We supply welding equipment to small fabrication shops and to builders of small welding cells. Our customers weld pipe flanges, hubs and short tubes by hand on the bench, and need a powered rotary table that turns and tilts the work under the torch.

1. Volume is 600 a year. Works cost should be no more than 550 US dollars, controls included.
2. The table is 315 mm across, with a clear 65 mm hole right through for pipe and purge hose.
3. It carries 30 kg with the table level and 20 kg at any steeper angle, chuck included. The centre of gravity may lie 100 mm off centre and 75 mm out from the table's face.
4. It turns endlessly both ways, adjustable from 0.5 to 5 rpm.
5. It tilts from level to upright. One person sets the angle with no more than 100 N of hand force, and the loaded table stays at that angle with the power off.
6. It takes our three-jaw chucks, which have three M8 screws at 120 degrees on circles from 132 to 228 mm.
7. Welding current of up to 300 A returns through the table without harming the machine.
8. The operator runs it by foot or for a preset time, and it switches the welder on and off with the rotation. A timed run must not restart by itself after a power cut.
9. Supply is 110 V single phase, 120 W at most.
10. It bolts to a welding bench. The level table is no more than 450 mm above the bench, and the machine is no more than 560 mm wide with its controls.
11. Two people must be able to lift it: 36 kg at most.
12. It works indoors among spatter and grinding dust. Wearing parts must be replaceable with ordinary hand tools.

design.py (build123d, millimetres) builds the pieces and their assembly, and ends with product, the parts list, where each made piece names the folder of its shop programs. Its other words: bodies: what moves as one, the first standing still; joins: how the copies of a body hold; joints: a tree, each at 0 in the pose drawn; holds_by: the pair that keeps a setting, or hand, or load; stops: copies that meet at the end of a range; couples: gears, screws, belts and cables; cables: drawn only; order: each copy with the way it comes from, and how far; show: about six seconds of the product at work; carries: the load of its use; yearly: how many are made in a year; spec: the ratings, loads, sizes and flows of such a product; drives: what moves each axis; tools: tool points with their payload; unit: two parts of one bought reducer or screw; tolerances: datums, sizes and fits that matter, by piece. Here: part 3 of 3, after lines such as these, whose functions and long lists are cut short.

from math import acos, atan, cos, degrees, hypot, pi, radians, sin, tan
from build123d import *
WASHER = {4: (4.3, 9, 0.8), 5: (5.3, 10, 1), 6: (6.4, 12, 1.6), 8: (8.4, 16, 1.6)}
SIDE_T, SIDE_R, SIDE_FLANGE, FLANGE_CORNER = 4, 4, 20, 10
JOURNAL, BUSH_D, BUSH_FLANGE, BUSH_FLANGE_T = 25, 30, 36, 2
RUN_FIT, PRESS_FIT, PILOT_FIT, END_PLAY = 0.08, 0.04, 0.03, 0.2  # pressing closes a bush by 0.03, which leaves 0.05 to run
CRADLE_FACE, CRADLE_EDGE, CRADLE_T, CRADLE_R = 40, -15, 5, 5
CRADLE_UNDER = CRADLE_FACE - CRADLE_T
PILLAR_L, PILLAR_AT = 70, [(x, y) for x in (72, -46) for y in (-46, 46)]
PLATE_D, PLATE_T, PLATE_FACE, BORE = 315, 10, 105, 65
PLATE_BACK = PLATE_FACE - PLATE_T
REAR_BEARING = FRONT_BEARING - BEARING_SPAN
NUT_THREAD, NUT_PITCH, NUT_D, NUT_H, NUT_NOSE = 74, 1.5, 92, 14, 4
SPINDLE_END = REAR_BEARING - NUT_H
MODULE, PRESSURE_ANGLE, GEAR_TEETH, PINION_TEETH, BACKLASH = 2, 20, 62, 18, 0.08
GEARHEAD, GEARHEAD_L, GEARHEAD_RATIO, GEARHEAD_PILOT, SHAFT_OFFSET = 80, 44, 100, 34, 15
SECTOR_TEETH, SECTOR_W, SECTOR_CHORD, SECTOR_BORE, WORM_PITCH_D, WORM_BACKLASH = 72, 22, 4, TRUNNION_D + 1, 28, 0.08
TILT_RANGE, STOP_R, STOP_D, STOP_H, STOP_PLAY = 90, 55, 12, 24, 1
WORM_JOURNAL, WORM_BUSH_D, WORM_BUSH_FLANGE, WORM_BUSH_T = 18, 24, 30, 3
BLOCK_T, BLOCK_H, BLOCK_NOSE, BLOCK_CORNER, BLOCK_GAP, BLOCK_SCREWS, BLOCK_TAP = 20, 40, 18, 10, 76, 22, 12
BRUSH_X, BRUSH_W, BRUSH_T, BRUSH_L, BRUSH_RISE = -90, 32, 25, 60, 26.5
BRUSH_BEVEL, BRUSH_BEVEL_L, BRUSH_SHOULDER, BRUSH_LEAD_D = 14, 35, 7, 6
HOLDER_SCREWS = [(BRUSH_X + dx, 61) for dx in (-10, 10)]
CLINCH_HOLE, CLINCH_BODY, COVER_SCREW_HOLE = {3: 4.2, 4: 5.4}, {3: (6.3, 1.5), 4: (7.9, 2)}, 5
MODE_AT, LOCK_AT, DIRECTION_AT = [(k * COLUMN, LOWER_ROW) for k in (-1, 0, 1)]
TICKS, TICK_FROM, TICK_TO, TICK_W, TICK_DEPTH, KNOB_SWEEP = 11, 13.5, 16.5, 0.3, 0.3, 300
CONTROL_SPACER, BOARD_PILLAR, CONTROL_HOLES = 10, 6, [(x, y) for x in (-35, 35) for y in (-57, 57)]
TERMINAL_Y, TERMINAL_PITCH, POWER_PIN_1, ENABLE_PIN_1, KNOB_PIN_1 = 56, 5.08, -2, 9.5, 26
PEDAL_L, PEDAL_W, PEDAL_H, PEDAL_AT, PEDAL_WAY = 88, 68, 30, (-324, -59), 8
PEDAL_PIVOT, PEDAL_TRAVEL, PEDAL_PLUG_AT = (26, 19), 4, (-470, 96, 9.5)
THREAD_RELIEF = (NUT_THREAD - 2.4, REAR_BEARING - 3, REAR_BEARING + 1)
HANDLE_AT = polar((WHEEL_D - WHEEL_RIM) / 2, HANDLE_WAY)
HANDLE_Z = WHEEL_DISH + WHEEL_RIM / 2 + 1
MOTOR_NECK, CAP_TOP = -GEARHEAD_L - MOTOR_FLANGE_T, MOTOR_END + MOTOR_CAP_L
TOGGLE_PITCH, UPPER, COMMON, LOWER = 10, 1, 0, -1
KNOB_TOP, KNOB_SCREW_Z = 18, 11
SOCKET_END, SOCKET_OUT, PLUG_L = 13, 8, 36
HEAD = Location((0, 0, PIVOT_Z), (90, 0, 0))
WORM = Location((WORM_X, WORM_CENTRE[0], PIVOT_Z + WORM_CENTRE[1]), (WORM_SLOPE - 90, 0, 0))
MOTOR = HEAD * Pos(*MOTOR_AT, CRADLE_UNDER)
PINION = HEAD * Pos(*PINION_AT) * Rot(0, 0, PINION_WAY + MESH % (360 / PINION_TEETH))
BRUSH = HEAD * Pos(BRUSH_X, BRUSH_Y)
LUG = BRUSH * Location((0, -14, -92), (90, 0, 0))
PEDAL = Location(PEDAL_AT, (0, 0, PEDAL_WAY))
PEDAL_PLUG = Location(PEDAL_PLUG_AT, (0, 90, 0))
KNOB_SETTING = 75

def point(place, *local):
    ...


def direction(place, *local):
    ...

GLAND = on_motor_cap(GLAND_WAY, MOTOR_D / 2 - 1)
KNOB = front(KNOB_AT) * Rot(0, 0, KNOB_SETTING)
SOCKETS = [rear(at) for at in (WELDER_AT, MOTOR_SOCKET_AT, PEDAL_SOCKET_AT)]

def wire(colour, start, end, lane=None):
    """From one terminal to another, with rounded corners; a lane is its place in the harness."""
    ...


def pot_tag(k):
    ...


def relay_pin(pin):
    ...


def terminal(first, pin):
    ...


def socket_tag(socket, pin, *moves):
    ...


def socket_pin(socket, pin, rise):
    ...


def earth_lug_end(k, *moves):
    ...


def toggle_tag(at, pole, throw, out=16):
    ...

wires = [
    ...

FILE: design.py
    wire("black", toggle_tag(MODE_AT, 2, COMMON, 30), relay_pin(14), (-3, -6)),  # either way, to the coil
    wire("yellow", relay_pin(10), terminal(ENABLE_PIN_1, 1), (0, 0)), wire("yellow", relay_pin(6), terminal(ENABLE_PIN_1, 2), (1, 0)),  # second contact: enable
    wire("yellow", relay_pin(12), socket_pin(0, 0, 30)), wire("yellow", relay_pin(8), socket_pin(0, 1, 25)),  # fourth contact: welder trigger
    *[wire(colour, pot_tag(k), terminal(KNOB_PIN_1, k + 1), (5 + k, 0)) for k, colour in enumerate(("red", "yellow", "black"))],  # speed knob
    # Armature: through the direction toggle and the relay's third contact, which at rest parts it from the controller and lays it on the brake resistor
    wire("red", terminal(POWER_PIN_1, 3), toggle_tag(DIRECTION_AT, 1, COMMON, 30), (10, 2)),
    wire("black", terminal(POWER_PIN_1, 4), toggle_tag(DIRECTION_AT, 2, COMMON, 30), (11, 2)),
    wire("red", toggle_tag(DIRECTION_AT, 1, UPPER, 12), toggle_tag(DIRECTION_AT, 2, LOWER, 12)),
    wire("black", toggle_tag(DIRECTION_AT, 2, UPPER, 15), toggle_tag(DIRECTION_AT, 1, LOWER, 15)),
    wire("red", toggle_tag(DIRECTION_AT, 1, UPPER, 30), relay_pin(7), (-1, -20)),
    wire("red", relay_pin(11), socket_pin(1, 0, 45)),
    wire("black", toggle_tag(DIRECTION_AT, 2, UPPER, 30), socket_pin(1, 1, 40), (0, -20)),
    wire("red", relay_pin(3), terminal(POWER_PIN_1, 5), (2, 1)), wire("black", terminal(POWER_PIN_1, 6), socket_pin(1, 1, 50), (3, 1)),
    *[wire("green", socket_tag(socket, 2, (0, -14, 0)), earth_lug_end(1, (0, -18, 0))) for socket in (1, 2)],  # the motor's earth, and the pedal's
]
PLUG_END = point(SOCKETS[1], 0, 0, SOCKET_OUT - 5 + PLUG_L)
# Its loop on the bench is the slack for the whole tilt
motor_lead = {"d": 6, "finish": "black rubber", "through": [
    ["cradle", point(GLAND, 0, 0, 18), direction(GLAND, 0, 0, 1)], ["cradle", point(GLAND, 0, -22, 42), [0.1, 1, -0.2]],
    ["frame", [-162, 232, 150], [-0.2, 0.5, -1]], ["frame", [-178, 255, 60], [-0.2, 0.3, -1]], ["frame", [-205, 305, 3], [-0.4, 1, 0]],
    ["frame", [-232, 345, 60], [0, 0, 1]], ["frame", [-226, 275, 135], [0, -1, 0.3]], ["frame", PLUG_END, [0, -1, 0]]]}
# Uncoiled, the pedal's lead reaches from the rear panel over the bench's front edge to the floor
PEDAL_COIL = [((-345, 30, 2.5), (-0.7, 0.7, 0)), ((-395, 85, 2.5), (0, 1, 0)), ((-350, 150, 2.5), (1, 0, 0)), ((-298, 100, 2.5), (0, -1, 0)), ((-345, 50, 2.5), (-1, 0, 0)),
              ((-386, 95, 2.5), (0, 1, 0)), ((-350, 141, 2.5), (1, 0, 0)), ((-307, 100, 7.5), (0, -1, 0)), ((-350, 48, 7.5), (-1, 0, 0)),
              ((-390, 110, 7.5), (0, 1, 0)), ((-355, 165, 7.5), (1, 0, 0)), ((-297, 105, 7.5), (0, -1, 0)), ((-350, 38, 7.5), (-1, 0, 0)),
              ((-399, 110, 7.5), (0, 1, 0)), ((-355, 174, 7.5), (1, 0, 0)), ((-290, 110, 12.5), (0, -1, 0)), ((-345, 62, 12.5), (-1, 0.2, 0)), ((-412, 130, 12.5), (0, 1, 0)),
              ((-365, 160, 12.5), (1, 0, 0)), ((-322, 135, 12.5), (0, -1, 0)), ((-365, 100, 17.5), (-1, -0.1, 0))]
pedal_lead = {"d": 5, "finish": "black rubber", "through": [
    ["frame", point(PEDAL, 0, PEDAL_L / 2 + 4, 9), direction(PEDAL, 0, 1, 0)], *[["frame", p, w] for p, w in PEDAL_COIL], ["frame", point(PEDAL_PLUG, 0, 0, PLUG_L), [-1, 0, 0]]]}
LEAD_OFFSETS = [(s, t * BRUSH_LEAD_D / 2) for s in (-1, 1) for t in (-1, 1)]

brush_leads = [{"d": BRUSH_LEAD_D, "finish": "black fabric", "through": [
    ["cradle", point(BRUSH, s * (BRUSH_W - BRUSH_SHOULDER) / 2, y, PLATE_BACK - BRUSH_L + BRUSH_SHOULDER / 2), [0, 1, 0]], ["cradle", point(BRUSH, s * 15, y - 4, -15), [0, 1, -0.1]],
    ["cradle", point(LUG, s * BRUSH_LEAD_D / 2, 36, 7 - y), [0, 1, 0]]]} for s, y in LEAD_OFFSETS]

# ---------------------------------------------------------------- the product
BLUE, BLACK_STEEL, BLACK = "#2e9fe0 paint", "blackened steel", "black plastic"
GEARMOTOR = "DC motor F4D80-110GN-18S 110 V 80 W 1800 rpm with 4GN100K gearbox 100:1"
BEARING = "ball bearing 6815-2RS 75x95x10"
TOGGLE, TIMER, POT, KNOB_UNIT = "toggle switch DPDT on-off-on 250 V 15 A", "digital timer DH48S-1Z 110 V 2 W", "potentiometer RV24 4k7", "control knob MF-A03 for a 6 mm shaft"
DIRECTION, PEDAL_UNIT, LAMP = "toggle switch 3PDT on-off-on 250 V 15 A", "foot switch TFS-1 250 V 10 A", "neon pilot lamp 12 mm 110 V 0.3 W"
RESET, LOCK = "push button 12 mm green, normally open, 250 V 3 A", "latching push button 12 mm red, normally closed, 250 V 3 A"
UP, DOWN, LEFT, RIGHT, FORE, AFT = [0, 0, 1], [0, 0, -1], [-1, 0, 0], [1, 0, 0], [0, -1, 0], [0, 1, 0]
WORM_AFT, WORM_FORE, WORM_BELOW = direction(WORM, 0, 0, 1), direction(WORM, 0, 0, -1), direction(WORM, 0, 1, 0)


def made(name, material, finish, **more):
    return {name: {"folder": name.lower().replace(" ", "_"), "material": material, "finish": finish, **more}}


def bought(name, what, finish, material, grams, *threads):
    return {name: {"bought": what, "finish": finish, "material": material, "grams": grams, "threads": list(threads)}}


def thread(male, d, pitch, start, end):
    """start and end: points, or heights on the z axis."""
    start, end = ([0, 0, p] if isinstance(p, (int, float)) else list(p) for p in (start, end))
    return {"male": male, "d": d, "pitch": pitch, "from": start, "to": end}


def fit(d, z, size):
    """The band of the diameter d about the z axis, at the height z."""
    return {"features": [{"at": [d / 2, 0, z], "size": size}]}


def copies(name, first, last=None):
    return [f"{name}-{k}" for k in range(first, (last or first) + 1)]


def put(names, way, travel=40):
    return {"put": [names] if isinstance(names, str) else names, "from": way, "travel": travel}


def into_box(names, last):
    """In through the open left side, and then a last short move to its place."""
    return {"put": [names] if isinstance(names, str) else names, "path": [last, [-120, 0, 0]]}


def screwed(washers, screws, way):
    return [put(washers, way, 10), put(screws, way, 25)]


def side_frame(k, upright_name, outward, inward):
    first = 4 * k - 3
    return [{"put": [f"Foot-{k}"]}, put(copies("Foot pad", 2 * k - 1, 2 * k), DOWN), put(upright_name, UP),
            {"group": f"housing {k}", "steps": [{"put": [f"Trunnion housing-{k}"]}, put(f"Trunnion bush-{k}", inward)]},
            put(f"@housing {k}", outward), put(copies("Screw M5x10", first, first + 3), inward, 20)]


MOTOR_PARTS = ["Gearhead-1", "Gearhead shaft-1", "Motor stator-1", "Motor armature-1", "Motor cap-1", "Brush plug-1", "Brush plug-2", "Motor screw-1", "Motor screw-2", "Motor gland-1"]
head_steps = [
    {"put": ["Cradle-1"]}, put("Bearing housing-1", FORE, 70), put("Left end plate-1", LEFT), put("Right end plate-1", RIGHT), put(copies("Short dowel", 3, 4), FORE),
    put("Left trunnion-1", LEFT), put(copies("Screw M5x10", 9, 12), LEFT), put("Right trunnion-1", RIGHT), put(copies("Screw M5x10", 13, 16), RIGHT, 60),
    put(["Bearing outer ring-1", "Bearing inner ring-1"], FORE, 70), put("Outer spacer-1", FORE, 60), put("Inner spacer-1", FORE, 60),
    put(["Bearing outer ring-2", "Bearing inner ring-2"], FORE), put("Bearing ring-1", FORE), put(copies("Countersunk screw M4x10", 1, 4), FORE),
    put(MOTOR_PARTS, AFT, 120), put(copies("Washer M5", 7, 10), FORE, 10), put(copies("Screw M5x70", 1, 4), FORE, 80), put(copies("Lock nut M5", 1, 4), AFT, 150),
    {"group": "spindle", "steps": [{"put": ["Spindle-1"]}, put("Spindle gear-1", AFT, 110), put(copies("Screw M6x30", 1, 4), FORE)]},
    put("@spindle", FORE, 100), put("Lock nut-1", AFT), put("Set screw M5x8-1", RIGHT, 12),
    put("Pinion key-1", direction(PINION, 1, 0, 0), 8), put("Pinion-1", FORE, 60), put("Set screw M4x6-1", direction(PINION, 1, 0, 0), 12),
    put(["Pinion bearing outer ring-1", "Pinion bearing inner ring-1"], FORE), put("Pinion bridge-1", FORE, 70), put(copies("Screw M5x35", 1, 2), FORE, 60),
    {"group": "guard", "steps": [{"put": ["Guard band-1"]}, put("Guard top-1", FORE), put(copies("Guard tab", 1, 2), AFT)]},
    put("@guard", FORE, 70), *screwed(copies("Washer M4", 1, 2), copies("Screw M4x8", 1, 2), FORE),
    put(copies("Cover pillar", 1, 4), AFT, 90), {"put": ["Rear cover-1"], "path": [[0, 30, 0], [270, 0, 0]]}, *screwed(copies("Washer M5", 1, 4), copies("Screw M5x8", 1, 4), AFT),
    put(copies("Dowel", 1, 2), RIGHT), put("Worm sector-1", RIGHT, 70), put(copies("Screw M6x20", 1, 2), RIGHT),
    {"group": "brush set", "steps": [{"put": ["Brush holder-1"]}, put("Brush insulator-1", DOWN), put(copies("Screw M5x12", 2, 3), DOWN),
                                     put("Brush spring-1", FORE, 110), put("Earth brush-1", FORE, 60)]},
    put("@brush set", UP), *screwed(copies("Washer M5", 5, 6), copies("Screw M5x12", 4, 5), UP), put("Welding lug-1", UP),
    *screwed(copies("Washer M6", 1, 4), copies("Screw M6x12", 4, 7), DOWN), put("Faceplate-1", FORE), put(copies("Screw M6x16", 1, 4), FORE)]
worm_steps = [
    {"put": ["Worm shaft-1"]},
    *[step for k, out, back in ((1, WORM_FORE, WORM_AFT), (2, WORM_AFT, WORM_FORE)) for step in (
        put(f"Worm shim-{k}", out, 110), {"group": f"block {k}", "steps": [{"put": [f"Worm block-{k}"]}, put(f"Worm bush-{k}", back)]}, put(f"@block {k}", out, 110))]]
box_steps = [
    {"put": ["Control box-1"]}, into_box(copies("Clinch nut M4", 1, 2), [0, 0, -25]),
    *[{"put": [f"Clinch nut M4-{k}"], "path": [[8, 0, 0], [0, y, z], [-40, 0, 0]]} for k, y, z in ((3, 20, 0), (4, -20, 0), (5, 0, 20), (6, 0, 20))],
    {"put": ["Clinch nut M4-7"], "path": [[0, -30, 0], [0, 0, 20], [-120, 0, 0]]}, put(copies("Box standoff", 1, 3), RIGHT), *screwed(copies("Serrated washer M6", 4, 6), copies("Screw M6x12", 1, 3), LEFT),
    put("Mains inlet-1", AFT), put(copies("Pan screw M3x10", 3, 4), AFT, 15), into_box(copies("Nut M3", 3, 4), [0, -30, 0]),
    *screwed("Serrated washer M4-7", "Pan screw M4x16-1", AFT),
    *[{"put": [name], "path": [[0, -30, 0], [0, 0, 20], [-120, 0, 0]]} for k in (1, 2) for name in (f"Earth lug-{k}", f"Serrated washer M4-{k + 7}", f"Nut M4-{k}")],
    *[step for k, name in ((3, "Pedal"), (2, "Motor"), (1, "Welder")) for step in (put(f"{name} socket-1", AFT), into_box(f"Socket nut-{k}", [0, -25, 0]))],
    put("Fuse holder-1", AFT), put("Panel nut-7", FORE),
    *[step for name, k, nut in (("Toggle", 1, 1), ("Direction", 1, 3), ("Toggle", 2, 2))
      for step in (into_box([f"{name} switch-{k}", f"{name} lever-{k}"], [0, 45, 0]), put(f"Panel nut-{nut}", FORE))],
    put(["Reset button-1", "Green cap-1"], FORE), put("Panel nut-4", AFT), put(["Lock button-1", "Red cap-1"], FORE), put("Panel nut-5", AFT),
    put(["Pilot lamp-1", "Lamp lens-1"], FORE), put("Panel nut-6", AFT),
    put(["Potentiometer-1", "Potentiometer shaft-1"], AFT), put("Potentiometer nut-1", FORE), put(["Speed knob-1", "Knob cap-1"], FORE), put("Set screw M3x5-1", direction(KNOB, 0, -1, 0), 10),
    put(["Timer-1", "Timer display-1", "Timer cover-1"], FORE, 80), into_box("Timer clip-1", [0, 85, 0]), into_box("Timer socket-1", [0, 15, 0]),
    {"group": "controller", "steps": [
        {"put": ["Controller base-1"]}, put("Clinch nut M3-1", FORE, 20), put("Clinch nut M3-2", AFT, 20),
        put(copies("Board pillar", 1, 4), LEFT), put(copies("Controller spacer", 1, 4), RIGHT), {"put": ["Controller board-1"], "path": [[-4, 0, 0], [0, 0, 140]]},
        put(copies("Pan screw M3x5", 1, 4), LEFT), put("Controller cover-1", LEFT), put("Screw M3x6-1", AFT), put("Screw M3x6-2", FORE)]},
    put("@controller", LEFT, 110), put(copies("Pan screw M3x5", 5, 8), RIGHT),
    put("Relay socket-1", UP, 30), put(copies("Pan screw M3x10", 1, 2), DOWN), put(copies("Nut M3", 1, 2), UP, 20), put("Relay-1", UP, 20)]

product = {
    "name": "Benchtop welding positioner, 30 kg, 65 mm bore",
    "yearly": 600,
    "pieces": {
        **made("Foot", "mild steel S235", BLUE), **made("Foot pad", "mild steel S235", BLUE),
        **made("Left upright", "mild steel S235", BLUE), **made("Right upright", "mild steel S235", BLUE),
        **made("Tie rod", "mild steel S235", BLACK_STEEL), **made("Box standoff", "free-cutting steel 11SMnPb30", BLACK_STEEL),
        **made("Trunnion housing", "mild steel S235", BLACK_STEEL), **made("Trunnion bush", "phosphor bronze", "bronze"), **made("Trunnion cap", "mild steel S235", BLUE),
        **made("Worm sector", "steel C45", BLACK_STEEL), **made("Worm shaft", "steel C45", BLACK_STEEL), **made("Worm block", "mild steel S235", BLACK_STEEL),
        **made("Worm bush", "phosphor bronze", "bronze"), **made("Tilt stop", "steel C45", BLACK_STEEL),
        **made("Cradle", "mild steel S235", BLUE), **made("Left end plate", "mild steel S235", BLUE), **made("Right end plate", "mild steel S235", BLUE),
        **made("Left trunnion", "steel C45", BLACK_STEEL), **made("Right trunnion", "steel C45", BLACK_STEEL),
        **made("Bearing housing", "structural steel S355", BLUE), **made("Bearing ring", "mild steel S235", BLACK_STEEL),
        **made("Outer spacer", "mild steel S235", "steel"), **made("Inner spacer", "mild steel S235", "steel"),
        **made("Spindle", "steel C45", "steel", threads=[thread(True, NUT_THREAD, NUT_PITCH, SPINDLE_END, THREAD_RELIEF[1])]),
        **made("Lock nut", "steel C45", BLACK_STEEL, threads=[thread(False, NUT_THREAD, NUT_PITCH, SPINDLE_END, REAR_BEARING)]),
        **made("Spindle gear", "steel C45", "steel"), **made("Pinion", "steel C45", "steel"), **made("Pinion bridge", "aluminium 6061-T6", "aluminium"),
        **made("Faceplate", "mild steel S235", BLACK_STEEL),
        **made("Guard band", "steel DC01", BLUE), **made("Guard top", "steel DC01", BLUE), **made("Guard tab", "mild steel S235", BLUE), **made("Rear cover", "steel DC01", BLUE),
        **made("Brush insulator", "phenolic laminate", "#d49a2a plastic"), **made("Brush spring", "spring steel", "steel"),
        **made("Control box", "steel DC01", BLUE), **made("Box cover", "steel DC01", BLUE),
        **made("Controller base", "aluminium 5052-H32", "aluminium"), **made("Controller cover", "stainless steel 304", "chrome"), **made("Controller board", "FR4", "green plastic"),
        **{f"Screw M{size}": {"bought": f"ISO4762 M{size}", "finish": BLACK_STEEL} for size in ("3x6", "4x8", "5x8", "5x10", "5x12", "5x35", "5x70", "6x12", "6x16", "6x20", "6x30", "8x16")},
        "Countersunk screw M4x10": {"bought": "ISO10642 M4x10", "finish": BLACK_STEEL},
        **{f"Set screw M{size}": {"bought": f"ISO4026 M{size}", "finish": BLACK_STEEL} for size in ("3x5", "4x6", "5x8")},
        **{f"Pan screw M{size}": {"bought": f"ISO7045 M{size}"} for size in ("3x5", "3x10", "4x8", "4x16")},
        **{f"Washer M{d}": {"bought": f"ISO7089 M{d}", "finish": BLACK_STEEL} for d in WASHER},
        **{f"Nut M{d}": {"bought": f"ISO4032 M{d}"} for d in (3, 4)},
        **{f"Clinch nut M{d}": {"bought": f"CLINCH M{d}"} for d in CLINCH_HOLE}, "Lock nut M5": {"bought": "ISO7040 M5"}, "Dowel": {"bought": "ISO2338 6x16"},
        "Short dowel": {"bought": "ISO2338 6x12"}, **{f"Pinion bearing {ring} ring": {"bought": "BEARING 6804"} for ring in ("inner", "outer")},
        **bought("Worm shim", "shim washer DIN 988 18x25x0.5", "steel", "spring steel", 0.9),
        **bought("Handwheel key", "parallel key DIN 6885 A 5x5x14", "steel", "steel", 3), **bought("Pinion key", "parallel key DIN 6885 A 4x4x20", "steel", "steel", 2.5),
        **bought("Handwheel", "spoked handwheel DIN 950 125, bore 14 with keyway", "chrome", "cast iron", 600, thread(False, 8, 1.25, (*HANDLE_AT, HANDLE_Z), (*HANDLE_AT, HANDLE_Z - 12))),
        **bought("Handle", "revolving handle 18x62 M8", "chrome", "steel", 85, thread(True, 8, 1.25, 0, -10)),
        **bought("Handwheel washer", "mudguard washer 5.5x20x1.5", BLACK_STEEL, "steel", 3.5),
        **bought("Bearing outer ring", BEARING, "steel", "steel", 100), **bought("Bearing inner ring", BEARING, "steel", "steel", 50),
        **bought("Gearhead", GEARMOTOR, "#c9c9c2 paint", "aluminium", 560), **bought("Gearhead shaft", GEARMOTOR, "steel", "steel", 80),
        **bought("Motor stator", GEARMOTOR, "#27344d paint", "steel", 1150),
        **bought("Motor armature", GEARMOTOR, "copper", "steel", 750), **bought("Motor cap", GEARMOTOR, "#d8d6cc paint", "aluminium", 200),
        **bought("Brush plug", GEARMOTOR, BLACK, "bakelite", 6), **bought("Motor screw", GEARMOTOR, "zinc steel", "steel", 1),
        **bought("Motor gland", GEARMOTOR, "nickel", "brass", 14),
        **bought("Cover pillar", "hexagon spacer M5x70 male-female, stud 5 long", "zinc steel", "steel", 29, thread(True, 5, 0.8, 0, -CRADLE_T), thread(False, 5, 0.8, PILLAR_L, PILLAR_L - 10)),
        **bought("Brush holder", "brush holder for a 25x32 brush", "zinc", "aluminium", 110,
                 *[thread(False, 5, 0.8, (x - BRUSH_X, -BRUSH_RISE, z), (x - BRUSH_X, 8 - BRUSH_RISE, z)) for x, z in HOLDER_SCREWS]),
        **bought("Earth brush", "copper-graphite earth brush J164 25x32x60 300 A, one edge bevelled", "#b0765c plastic", "copper graphite", 260),
        **bought("Welding lug", "cable lug 50 mm2 M10", "tin", "copper", 25), **bought("Earth lug", "ring terminal 1.5 mm2 M4", "tin", "copper", 1),
        **bought("Serrated washer M4", "serrated lock washer DIN 6798 A 4.3", "zinc steel", "steel", 0.2),
        **bought("Serrated washer M6", "serrated lock washer DIN 6798 A 6.4", "zinc steel", "steel", 0.4),
        **bought("Controller spacer", "hexagon spacer M3x10 female", "brass", "brass", 1.6, thread(False, 3, 0.5, 0, CONTROL_SPACER)),
        **bought("Board pillar", "hexagon spacer M3x6 male-female", "brass", "brass", 1.4, thread(True, 3, 0.5, 0, -6), thread(False, 3, 0.5, BOARD_PILLAR, BOARD_PILLAR - 4.5)),
        **bought("Relay socket", "relay socket PYF14A", BLACK, "PA6", 50), **bought("Relay", "plug-in relay MY4N 110 V coil, 4 x 3 A", "clear", "PC", 35),
        **bought("Mains inlet", "mains inlet IEC 60320 C14 250 V 10 A", BLACK, "PA6", 10),
        **bought("Fuse holder", "panel fuse holder with slow fuse 5x20 3 A", BLACK, "bakelite", 7, thread(True, 12, 0.75, 0, -12)),
        **bought("Welder socket", "panel socket GX16-2 250 V 7 A", "nickel", "zinc", 9, thread(True, 16, 1, SOCKET_OUT, -8)),
        **bought("Motor socket", "panel socket GX16-4 with female contacts 250 V 5 A", "nickel", "zinc", 9, thread(True, 16, 1, SOCKET_OUT, -8)),
        **bought("Pedal socket", "panel socket GX16-3 with female contacts 250 V 7 A", "nickel", "zinc", 9, thread(True, 16, 1, SOCKET_OUT, -8)),
        **bought("Motor plug", "cable plug GX16-4 with pins 250 V 5 A", "nickel", "zinc", 16, thread(False, 16, 1, 0, 5)),
        **bought("Pedal plug", "cable plug GX16-3 with pins 250 V 7 A", "nickel", "zinc", 16, thread(False, 16, 1, 0, 5)),
        **bought("Socket nut", "panel nut M16x1", "nickel", "brass", 3, thread(False, 16, 1, 0, 3)),
        **bought("Panel nut", "panel nut M12x0.75", "nickel", "brass", 1.5, thread(False, 12, 0.75, 0, 2.5)),
        **bought("Potentiometer nut", "panel nut M9x0.75", "nickel", "brass", 1.2, thread(False, 9, 0.75, 0, 2.5)),
        **bought("Toggle switch", TOGGLE, "#5a2318 plastic", "bakelite", 22), **bought("Toggle lever", TOGGLE, "nickel", "brass", 10, thread(True, 12, 0.75, 0, 9)),
        **bought("Direction switch", DIRECTION, "#5a2318 plastic", "bakelite", 32), **bought("Direction lever", DIRECTION, "nickel", "brass", 10, thread(True, 12, 0.75, 0, 9)),
        **bought("Reset button", RESET, BLACK, "PA6", 5, thread(True, 12, 0.75, 0, -12)), **bought("Green cap", RESET, "#12b060 plastic", "PC", 0.6),
        **bought("Lock button", LOCK, BLACK, "PA6", 5, thread(True, 12, 0.75, 0, -12)), **bought("Red cap", LOCK, "#e8261e plastic", "PC", 0.6),
        **bought("Pilot lamp", LAMP, BLACK, "PA6", 4, thread(True, 12, 0.75, 0, -12)), **bought("Lamp lens", LAMP, "#d01822 plastic", "PC", 0.5),
        **bought("Potentiometer", POT, "zinc steel", "steel", 20, thread(True, 9, 0.75, 0, 5)), **bought("Potentiometer shaft", POT, "brass", "brass", 5),
        **bought("Speed knob", KNOB_UNIT, BLACK, "bakelite", 8, thread(False, 3, 0.5, (0, -3, KNOB_SCREW_Z), (0, -10, KNOB_SCREW_Z))), **bought("Knob cap", KNOB_UNIT, "aluminium", "aluminium", 0.3),
        **bought("Timer", TIMER, "#c9c6ae plastic", "ABS", 110), **bought("Timer display", TIMER, "#4a4d52 plastic", "PC", 2), **bought("Timer cover", TIMER, "clear", "PC", 5),
        **bought("Timer clip", "panel mounting clip Y92F-30", "#d8d8d8 plastic", "acetal (POM)", 10), **bought("Timer socket", "timer socket P3G-08", BLACK, "PA6", 40),
        **bought("Pedal base", PEDAL_UNIT, "black paint", "steel", 120), **bought("Pedal treadle", PEDAL_UNIT, "#3a3a3e paint", "steel", 85), **bought("Pedal tread", PEDAL_UNIT, "black rubber", "rubber", 7),
    },
    "bodies": {
        "frame": [],
        "cradle": ["Cradle-1", "Left end plate-1", "Right end plate-1", "Bearing housing-1", "Left trunnion-1", "Right trunnion-1", *copies("Screw M5x10", 9, 16),
                   *copies("Trunnion cap", 1, 2), *copies("Washer M8", 9, 10), *copies("Screw M8x16", 9, 10), "Worm sector-1", *copies("Dowel", 1, 2), *copies("Screw M6x20", 1, 2),
                   *copies("Bearing outer ring", 1, 2), "Outer spacer-1", "Bearing ring-1", *copies("Countersunk screw M4x10", 1, 4), *copies("Screw M4x8", 1, 2), *copies("Washer M4", 1, 2),
                   "Pinion bridge-1", "Pinion bearing outer ring-1", *copies("Short dowel", 3, 4), *copies("Screw M5x35", 1, 2), *copies("Washer M6", 1, 4), *copies("Screw M6x12", 4, 7),
                   "Gearhead-1", "Motor stator-1", "Motor cap-1", *copies("Brush plug", 1, 2), *copies("Motor screw", 1, 2), "Motor gland-1", *copies("Screw M5x70", 1, 4), *copies("Lock nut M5", 1, 4),
                   "Guard band-1", "Guard top-1", *copies("Guard tab", 1, 2), *copies("Cover pillar", 1, 4), "Rear cover-1", *copies("Washer M5", 1, 10), *copies("Screw M5x8", 1, 4),
                   "Brush insulator-1", "Brush holder-1", *copies("Screw M5x12", 2, 5),
                   # The brush slides in its holder as it wears, and the lug hangs on its leads
                   "Brush spring-1", "Earth brush-1", "Welding lug-1"],
        "table": ["Spindle-1", "Spindle gear-1", *copies("Screw M6x30", 1, 4), *copies("Bearing inner ring", 1, 2), "Inner spacer-1", "Lock nut-1", "Set screw M5x8-1",
                  "Faceplate-1", *copies("Screw M6x16", 1, 4)],
        "pinion": ["Gearhead shaft-1", "Pinion key-1", "Pinion-1", "Set screw M4x6-1", "Pinion bearing inner ring-1"],
        "armature": ["Motor armature-1"],
        "worm": ["Worm shaft-1", *copies("Worm shim", 1, 2), "Handwheel key-1", "Handwheel-1", "Handle-1", "Handwheel washer-1", "Screw M5x12-1"],
        "knob": ["Potentiometer shaft-1", "Speed knob-1", "Knob cap-1", "Set screw M3x5-1"],
        "treadle": ["Pedal treadle-1", "Pedal tread-1"],
    },
    "joins": [
        # MIG seams
        *[[f"Foot pad-{k}", f"Foot-{(k + 1) // 2}", "weld"] for k in range(1, 5)], ["Left upright-1", "Foot-1", "weld"], ["Right upright-1", "Foot-2", "weld"],
        *[[name, "Cradle-1", "weld"] for name in ("Left end plate-1", "Right end plate-1", "Bearing housing-1")],
        *[[name, "Guard band-1", "weld"] for name in ("Guard top-1", "Guard tab-1", "Guard tab-2")],
        *[[f"{bush}-{k}", f"{seat}-{k}", "press"] for bush, seat in (("Trunnion bush", "Trunnion housing"), ("Worm bush", "Worm block")) for k in (1, 2)],
        *[[name, "Right end plate-1", "press"] for name in copies("Dowel", 1, 2)], *[[f"Short dowel-{k}", f"Worm block-{k}", "press"] for k in (1, 2)],
        *[[name, "Cradle-1", "press"] for name in copies("Short dowel", 3, 4)], ["Pinion bearing inner ring-1", "Pinion-1", "press"],
        *[[name, "Control box-1", "press"] for name in copies("Clinch nut M4", 1, 7)], *[[name, "Controller base-1", "press"] for name in copies("Clinch nut M3", 1, 2)],
        ["Timer clip-1", "Timer-1", "clamp"], ["Pedal tread-1", "Pedal treadle-1", "glue"],
        # These plug in, and their spring contacts hold them
        ["Timer socket-1", "Timer-1", "press"], ["Relay-1", "Relay socket-1", "press"],
        # The screws of the head, the caps and the handwheel are set with medium threadlocker, which has no join here
    ],
    # Each bush stays 0.01 to 0.05 tight in its seat, so it can't turn and shut its oil hole
    "tolerances": {"Trunnion housing": fit(BUSH_D, 0, "H7"), "Trunnion bush": fit(BUSH_D + PRESS_FIT, SIDE_T, "js7"),
                   "Worm block": fit(WORM_BUSH_D, BLOCK_T / 2, "H7"), "Worm bush": fit(WORM_BUSH_D + PRESS_FIT, BLOCK_T / 2, "js7")},
    "joints": [
        # 0 is the plate upright, 90 the plate level; the worm holds it anywhere between
        {"name": "tilt", "type": "hinge", "on": "frame", "moves": "cradle", "at": point(HEAD), "axis": LEFT, "range": [0, TILT_RANGE]},
        {"name": "table", "type": "hinge", "on": "cradle", "moves": "table", "at": point(HEAD, 0, 0, PLATE_FACE), "axis": FORE},
        {"name": "pinion", "type": "hinge", "on": "cradle", "moves": "pinion", "at": point(PINION, 0, 0, CRADLE_UNDER), "axis": FORE},
        {"name": "armature", "type": "hinge", "on": "cradle", "moves": "armature", "at": point(MOTOR, 0, 0, MOTOR_NECK), "axis": FORE},
        {"name": "handwheel", "type": "hinge", "on": "frame", "moves": "worm", "at": point(WORM), "axis": WORM_AFT, "range": [0, TILT_RANGE * SECTOR_TEETH]},
        {"name": "speed knob", "type": "hinge", "on": "frame", "moves": "knob", "at": point(KNOB), "axis": FORE,
         "range": [-KNOB_SWEEP / 2 - KNOB_SETTING, KNOB_SWEEP / 2 - KNOB_SETTING], "holds_by": ["Potentiometer shaft-1", "Potentiometer-1"]},
        # A spring inside the pedal lifts the treadle again; the toggles and buttons are drawn without their travel
        {"name": "pedal", "type": "hinge", "on": "frame", "moves": "treadle", "at": point(PEDAL, 0, *PEDAL_PIVOT), "axis": direction(PEDAL, 1, 0, 0),
         "range": [0, PEDAL_TRAVEL], "holds_by": ["Pedal treadle-1", "Pedal base-1"]},
    ],
    "stops": [{"joint": "tilt", "at": at, "between": ["Worm sector-1", "Tilt stop-1"]} for at in (0, TILT_RANGE)],
    "couples": [
        {"follows": "tilt", "drive": "handwheel", "ratio": 1 / SECTOR_TEETH, "between": ["Worm sector-1", "Worm shaft-1"]},
        {"follows": "pinion", "drive": "table", "ratio": -GEAR_TEETH / PINION_TEETH, "between": ["Pinion-1", "Spindle gear-1"]},
        {"follows": "armature", "drive": "pinion", "ratio": GEARHEAD_RATIO, "between": ["Motor armature-1", "Gearhead shaft-1"], "unit": True},
    ],
    # The controller limits the armature to 0.3 A, which gives the gearhead's 8 N m and 26 N m at the table. 1800 rpm / 344 = 5.2 rpm.
    # 20 kg at 100 mm off centre asks 22 N m with friction and starting, and changes the speed by 3 % at most; on the brake resistor it creeps 0.1 rpm at most.
    "drives": [{"joint": "table", "by": ["Motor stator-1", "Motor armature-1"], "rated": 26, "peak": 26, "speed": 31, "brake": False}],
    # 30 kg with the plate level, and 20 kg with it upright
    "tools": [{"on": "Faceplate-1", "at": point(HEAD, 0, 0, PLATE_FACE), "payload_kg": 30}],
    # Rails:  110 V AC, 3 A: inlet, fuse, power toggle; feeds the controller and the lamp, and through the red button the timer and the relay coil
    #         155 V DC, pulsed to a mean of 10 to 100 V, limited to 0.3 A: controller J1.3 and J1.4, direction toggle, relay, motor socket, motor lead, armature
    #         12 V DC, 18 mA, and 5 V from it: the controller's own, for the speed knob (J3) and the enable contact (J2)
    # Only the pedal or the green button pulls the relay in, which enables the controller, connects the armature and triggers the welder.
    # The red button, the timer, the direction toggle's centre or a loss of mains drops it; an automatic run then needs the green button again.
    # With the relay out, the armature lies on the brake resistor (J1.5 and J1.6). There is no holding brake, encoder or fan.
    # The welding current, 300 A, leaves the plate by the brush, its four leads and the lug.
    "cables": [motor_lead, pedal_lead, *brush_leads, *wires],
    "order": [
        *side_frame(1, "Left upright-1", LEFT, RIGHT),
        put(copies("Tie rod", 1, 2), RIGHT), *screwed(copies("Washer M8", 1, 2), copies("Screw M8x16", 1, 2), LEFT),
        {"group": "box", "steps": box_steps}, put("@box", LEFT), *screwed(copies("Serrated washer M6", 1, 3), copies("Screw M6x16", 5, 7), RIGHT),
        {"group": "head", "steps": head_steps}, put("@head", RIGHT),
        {"group": "right side", "steps": [*side_frame(2, "Right upright-1", RIGHT, LEFT), put("Tilt stop-1", LEFT),
                                          *screwed(copies("Washer M8", 11, 12), copies("Screw M8x16", 11, 12), RIGHT)]},
        put("@right side", RIGHT, 60), *screwed(copies("Washer M8", 3, 4), copies("Screw M8x16", 3, 4), RIGHT),
        put("Trunnion cap-1", LEFT, 10), *screwed("Washer M8-9", "Screw M8x16-9", LEFT), put("Trunnion cap-2", RIGHT, 10), *screwed("Washer M8-10", "Screw M8x16-10", RIGHT),
        {"group": "worm", "steps": worm_steps}, put("@worm", WORM_BELOW, 50), put(copies("Short dowel", 1, 2), RIGHT, 20),
        *screwed(copies("Washer M8", 5, 8), copies("Screw M8x16", 5, 8), RIGHT),
        put("Handwheel key-1", RIGHT, 10), put("Handwheel-1", WORM_AFT), *screwed("Handwheel washer-1", "Screw M5x12-1", WORM_AFT), put("Handle-1", WORM_AFT),
        put("Box cover-1", LEFT, 110), *screwed(copies("Serrated washer M4", 1, 2), copies("Pan screw M4x8", 1, 2), UP),
        *screwed(copies("Serrated washer M4", 3, 6), copies("Pan screw M4x8", 3, 6), LEFT), put("Motor plug-1", AFT),
        put(["Pedal base-1", "Pedal treadle-1", "Pedal tread-1"], FORE), put("Pedal plug-1", LEFT),
    ],
    "show": [
        {"move": {"speed knob": -200}, "seconds": 0.4}, {"move": {"pedal": PEDAL_TRAVEL}, "seconds": 0.2}, {"move": {"table": 60}, "seconds": 2, "steady": True},
        {"move": {"handwheel": TILT_RANGE * SECTOR_TEETH, "table": 120}, "seconds": 2, "steady": True}, {"move": {"table": 180}, "seconds": 2, "steady": True},
        {"move": {"pedal": 0}, "seconds": 0.2},
    ],
    "carries": [{"on": ["Faceplate-1"], "newtons": 300}],
    "spec": {"grams": 28000, "volts": 110, "watts": 120,
             "loads": [{"joint": "tilt", "newton_metres": 50}, {"joint": "table", "newton_metres": 26}, {"joint": "handwheel", "newtons": 150}],
             "work": [{"drive": "handwheel", "by": "hand", "out": "tilt", "travel": TILT_RANGE, "newtons": 50000}]},
}
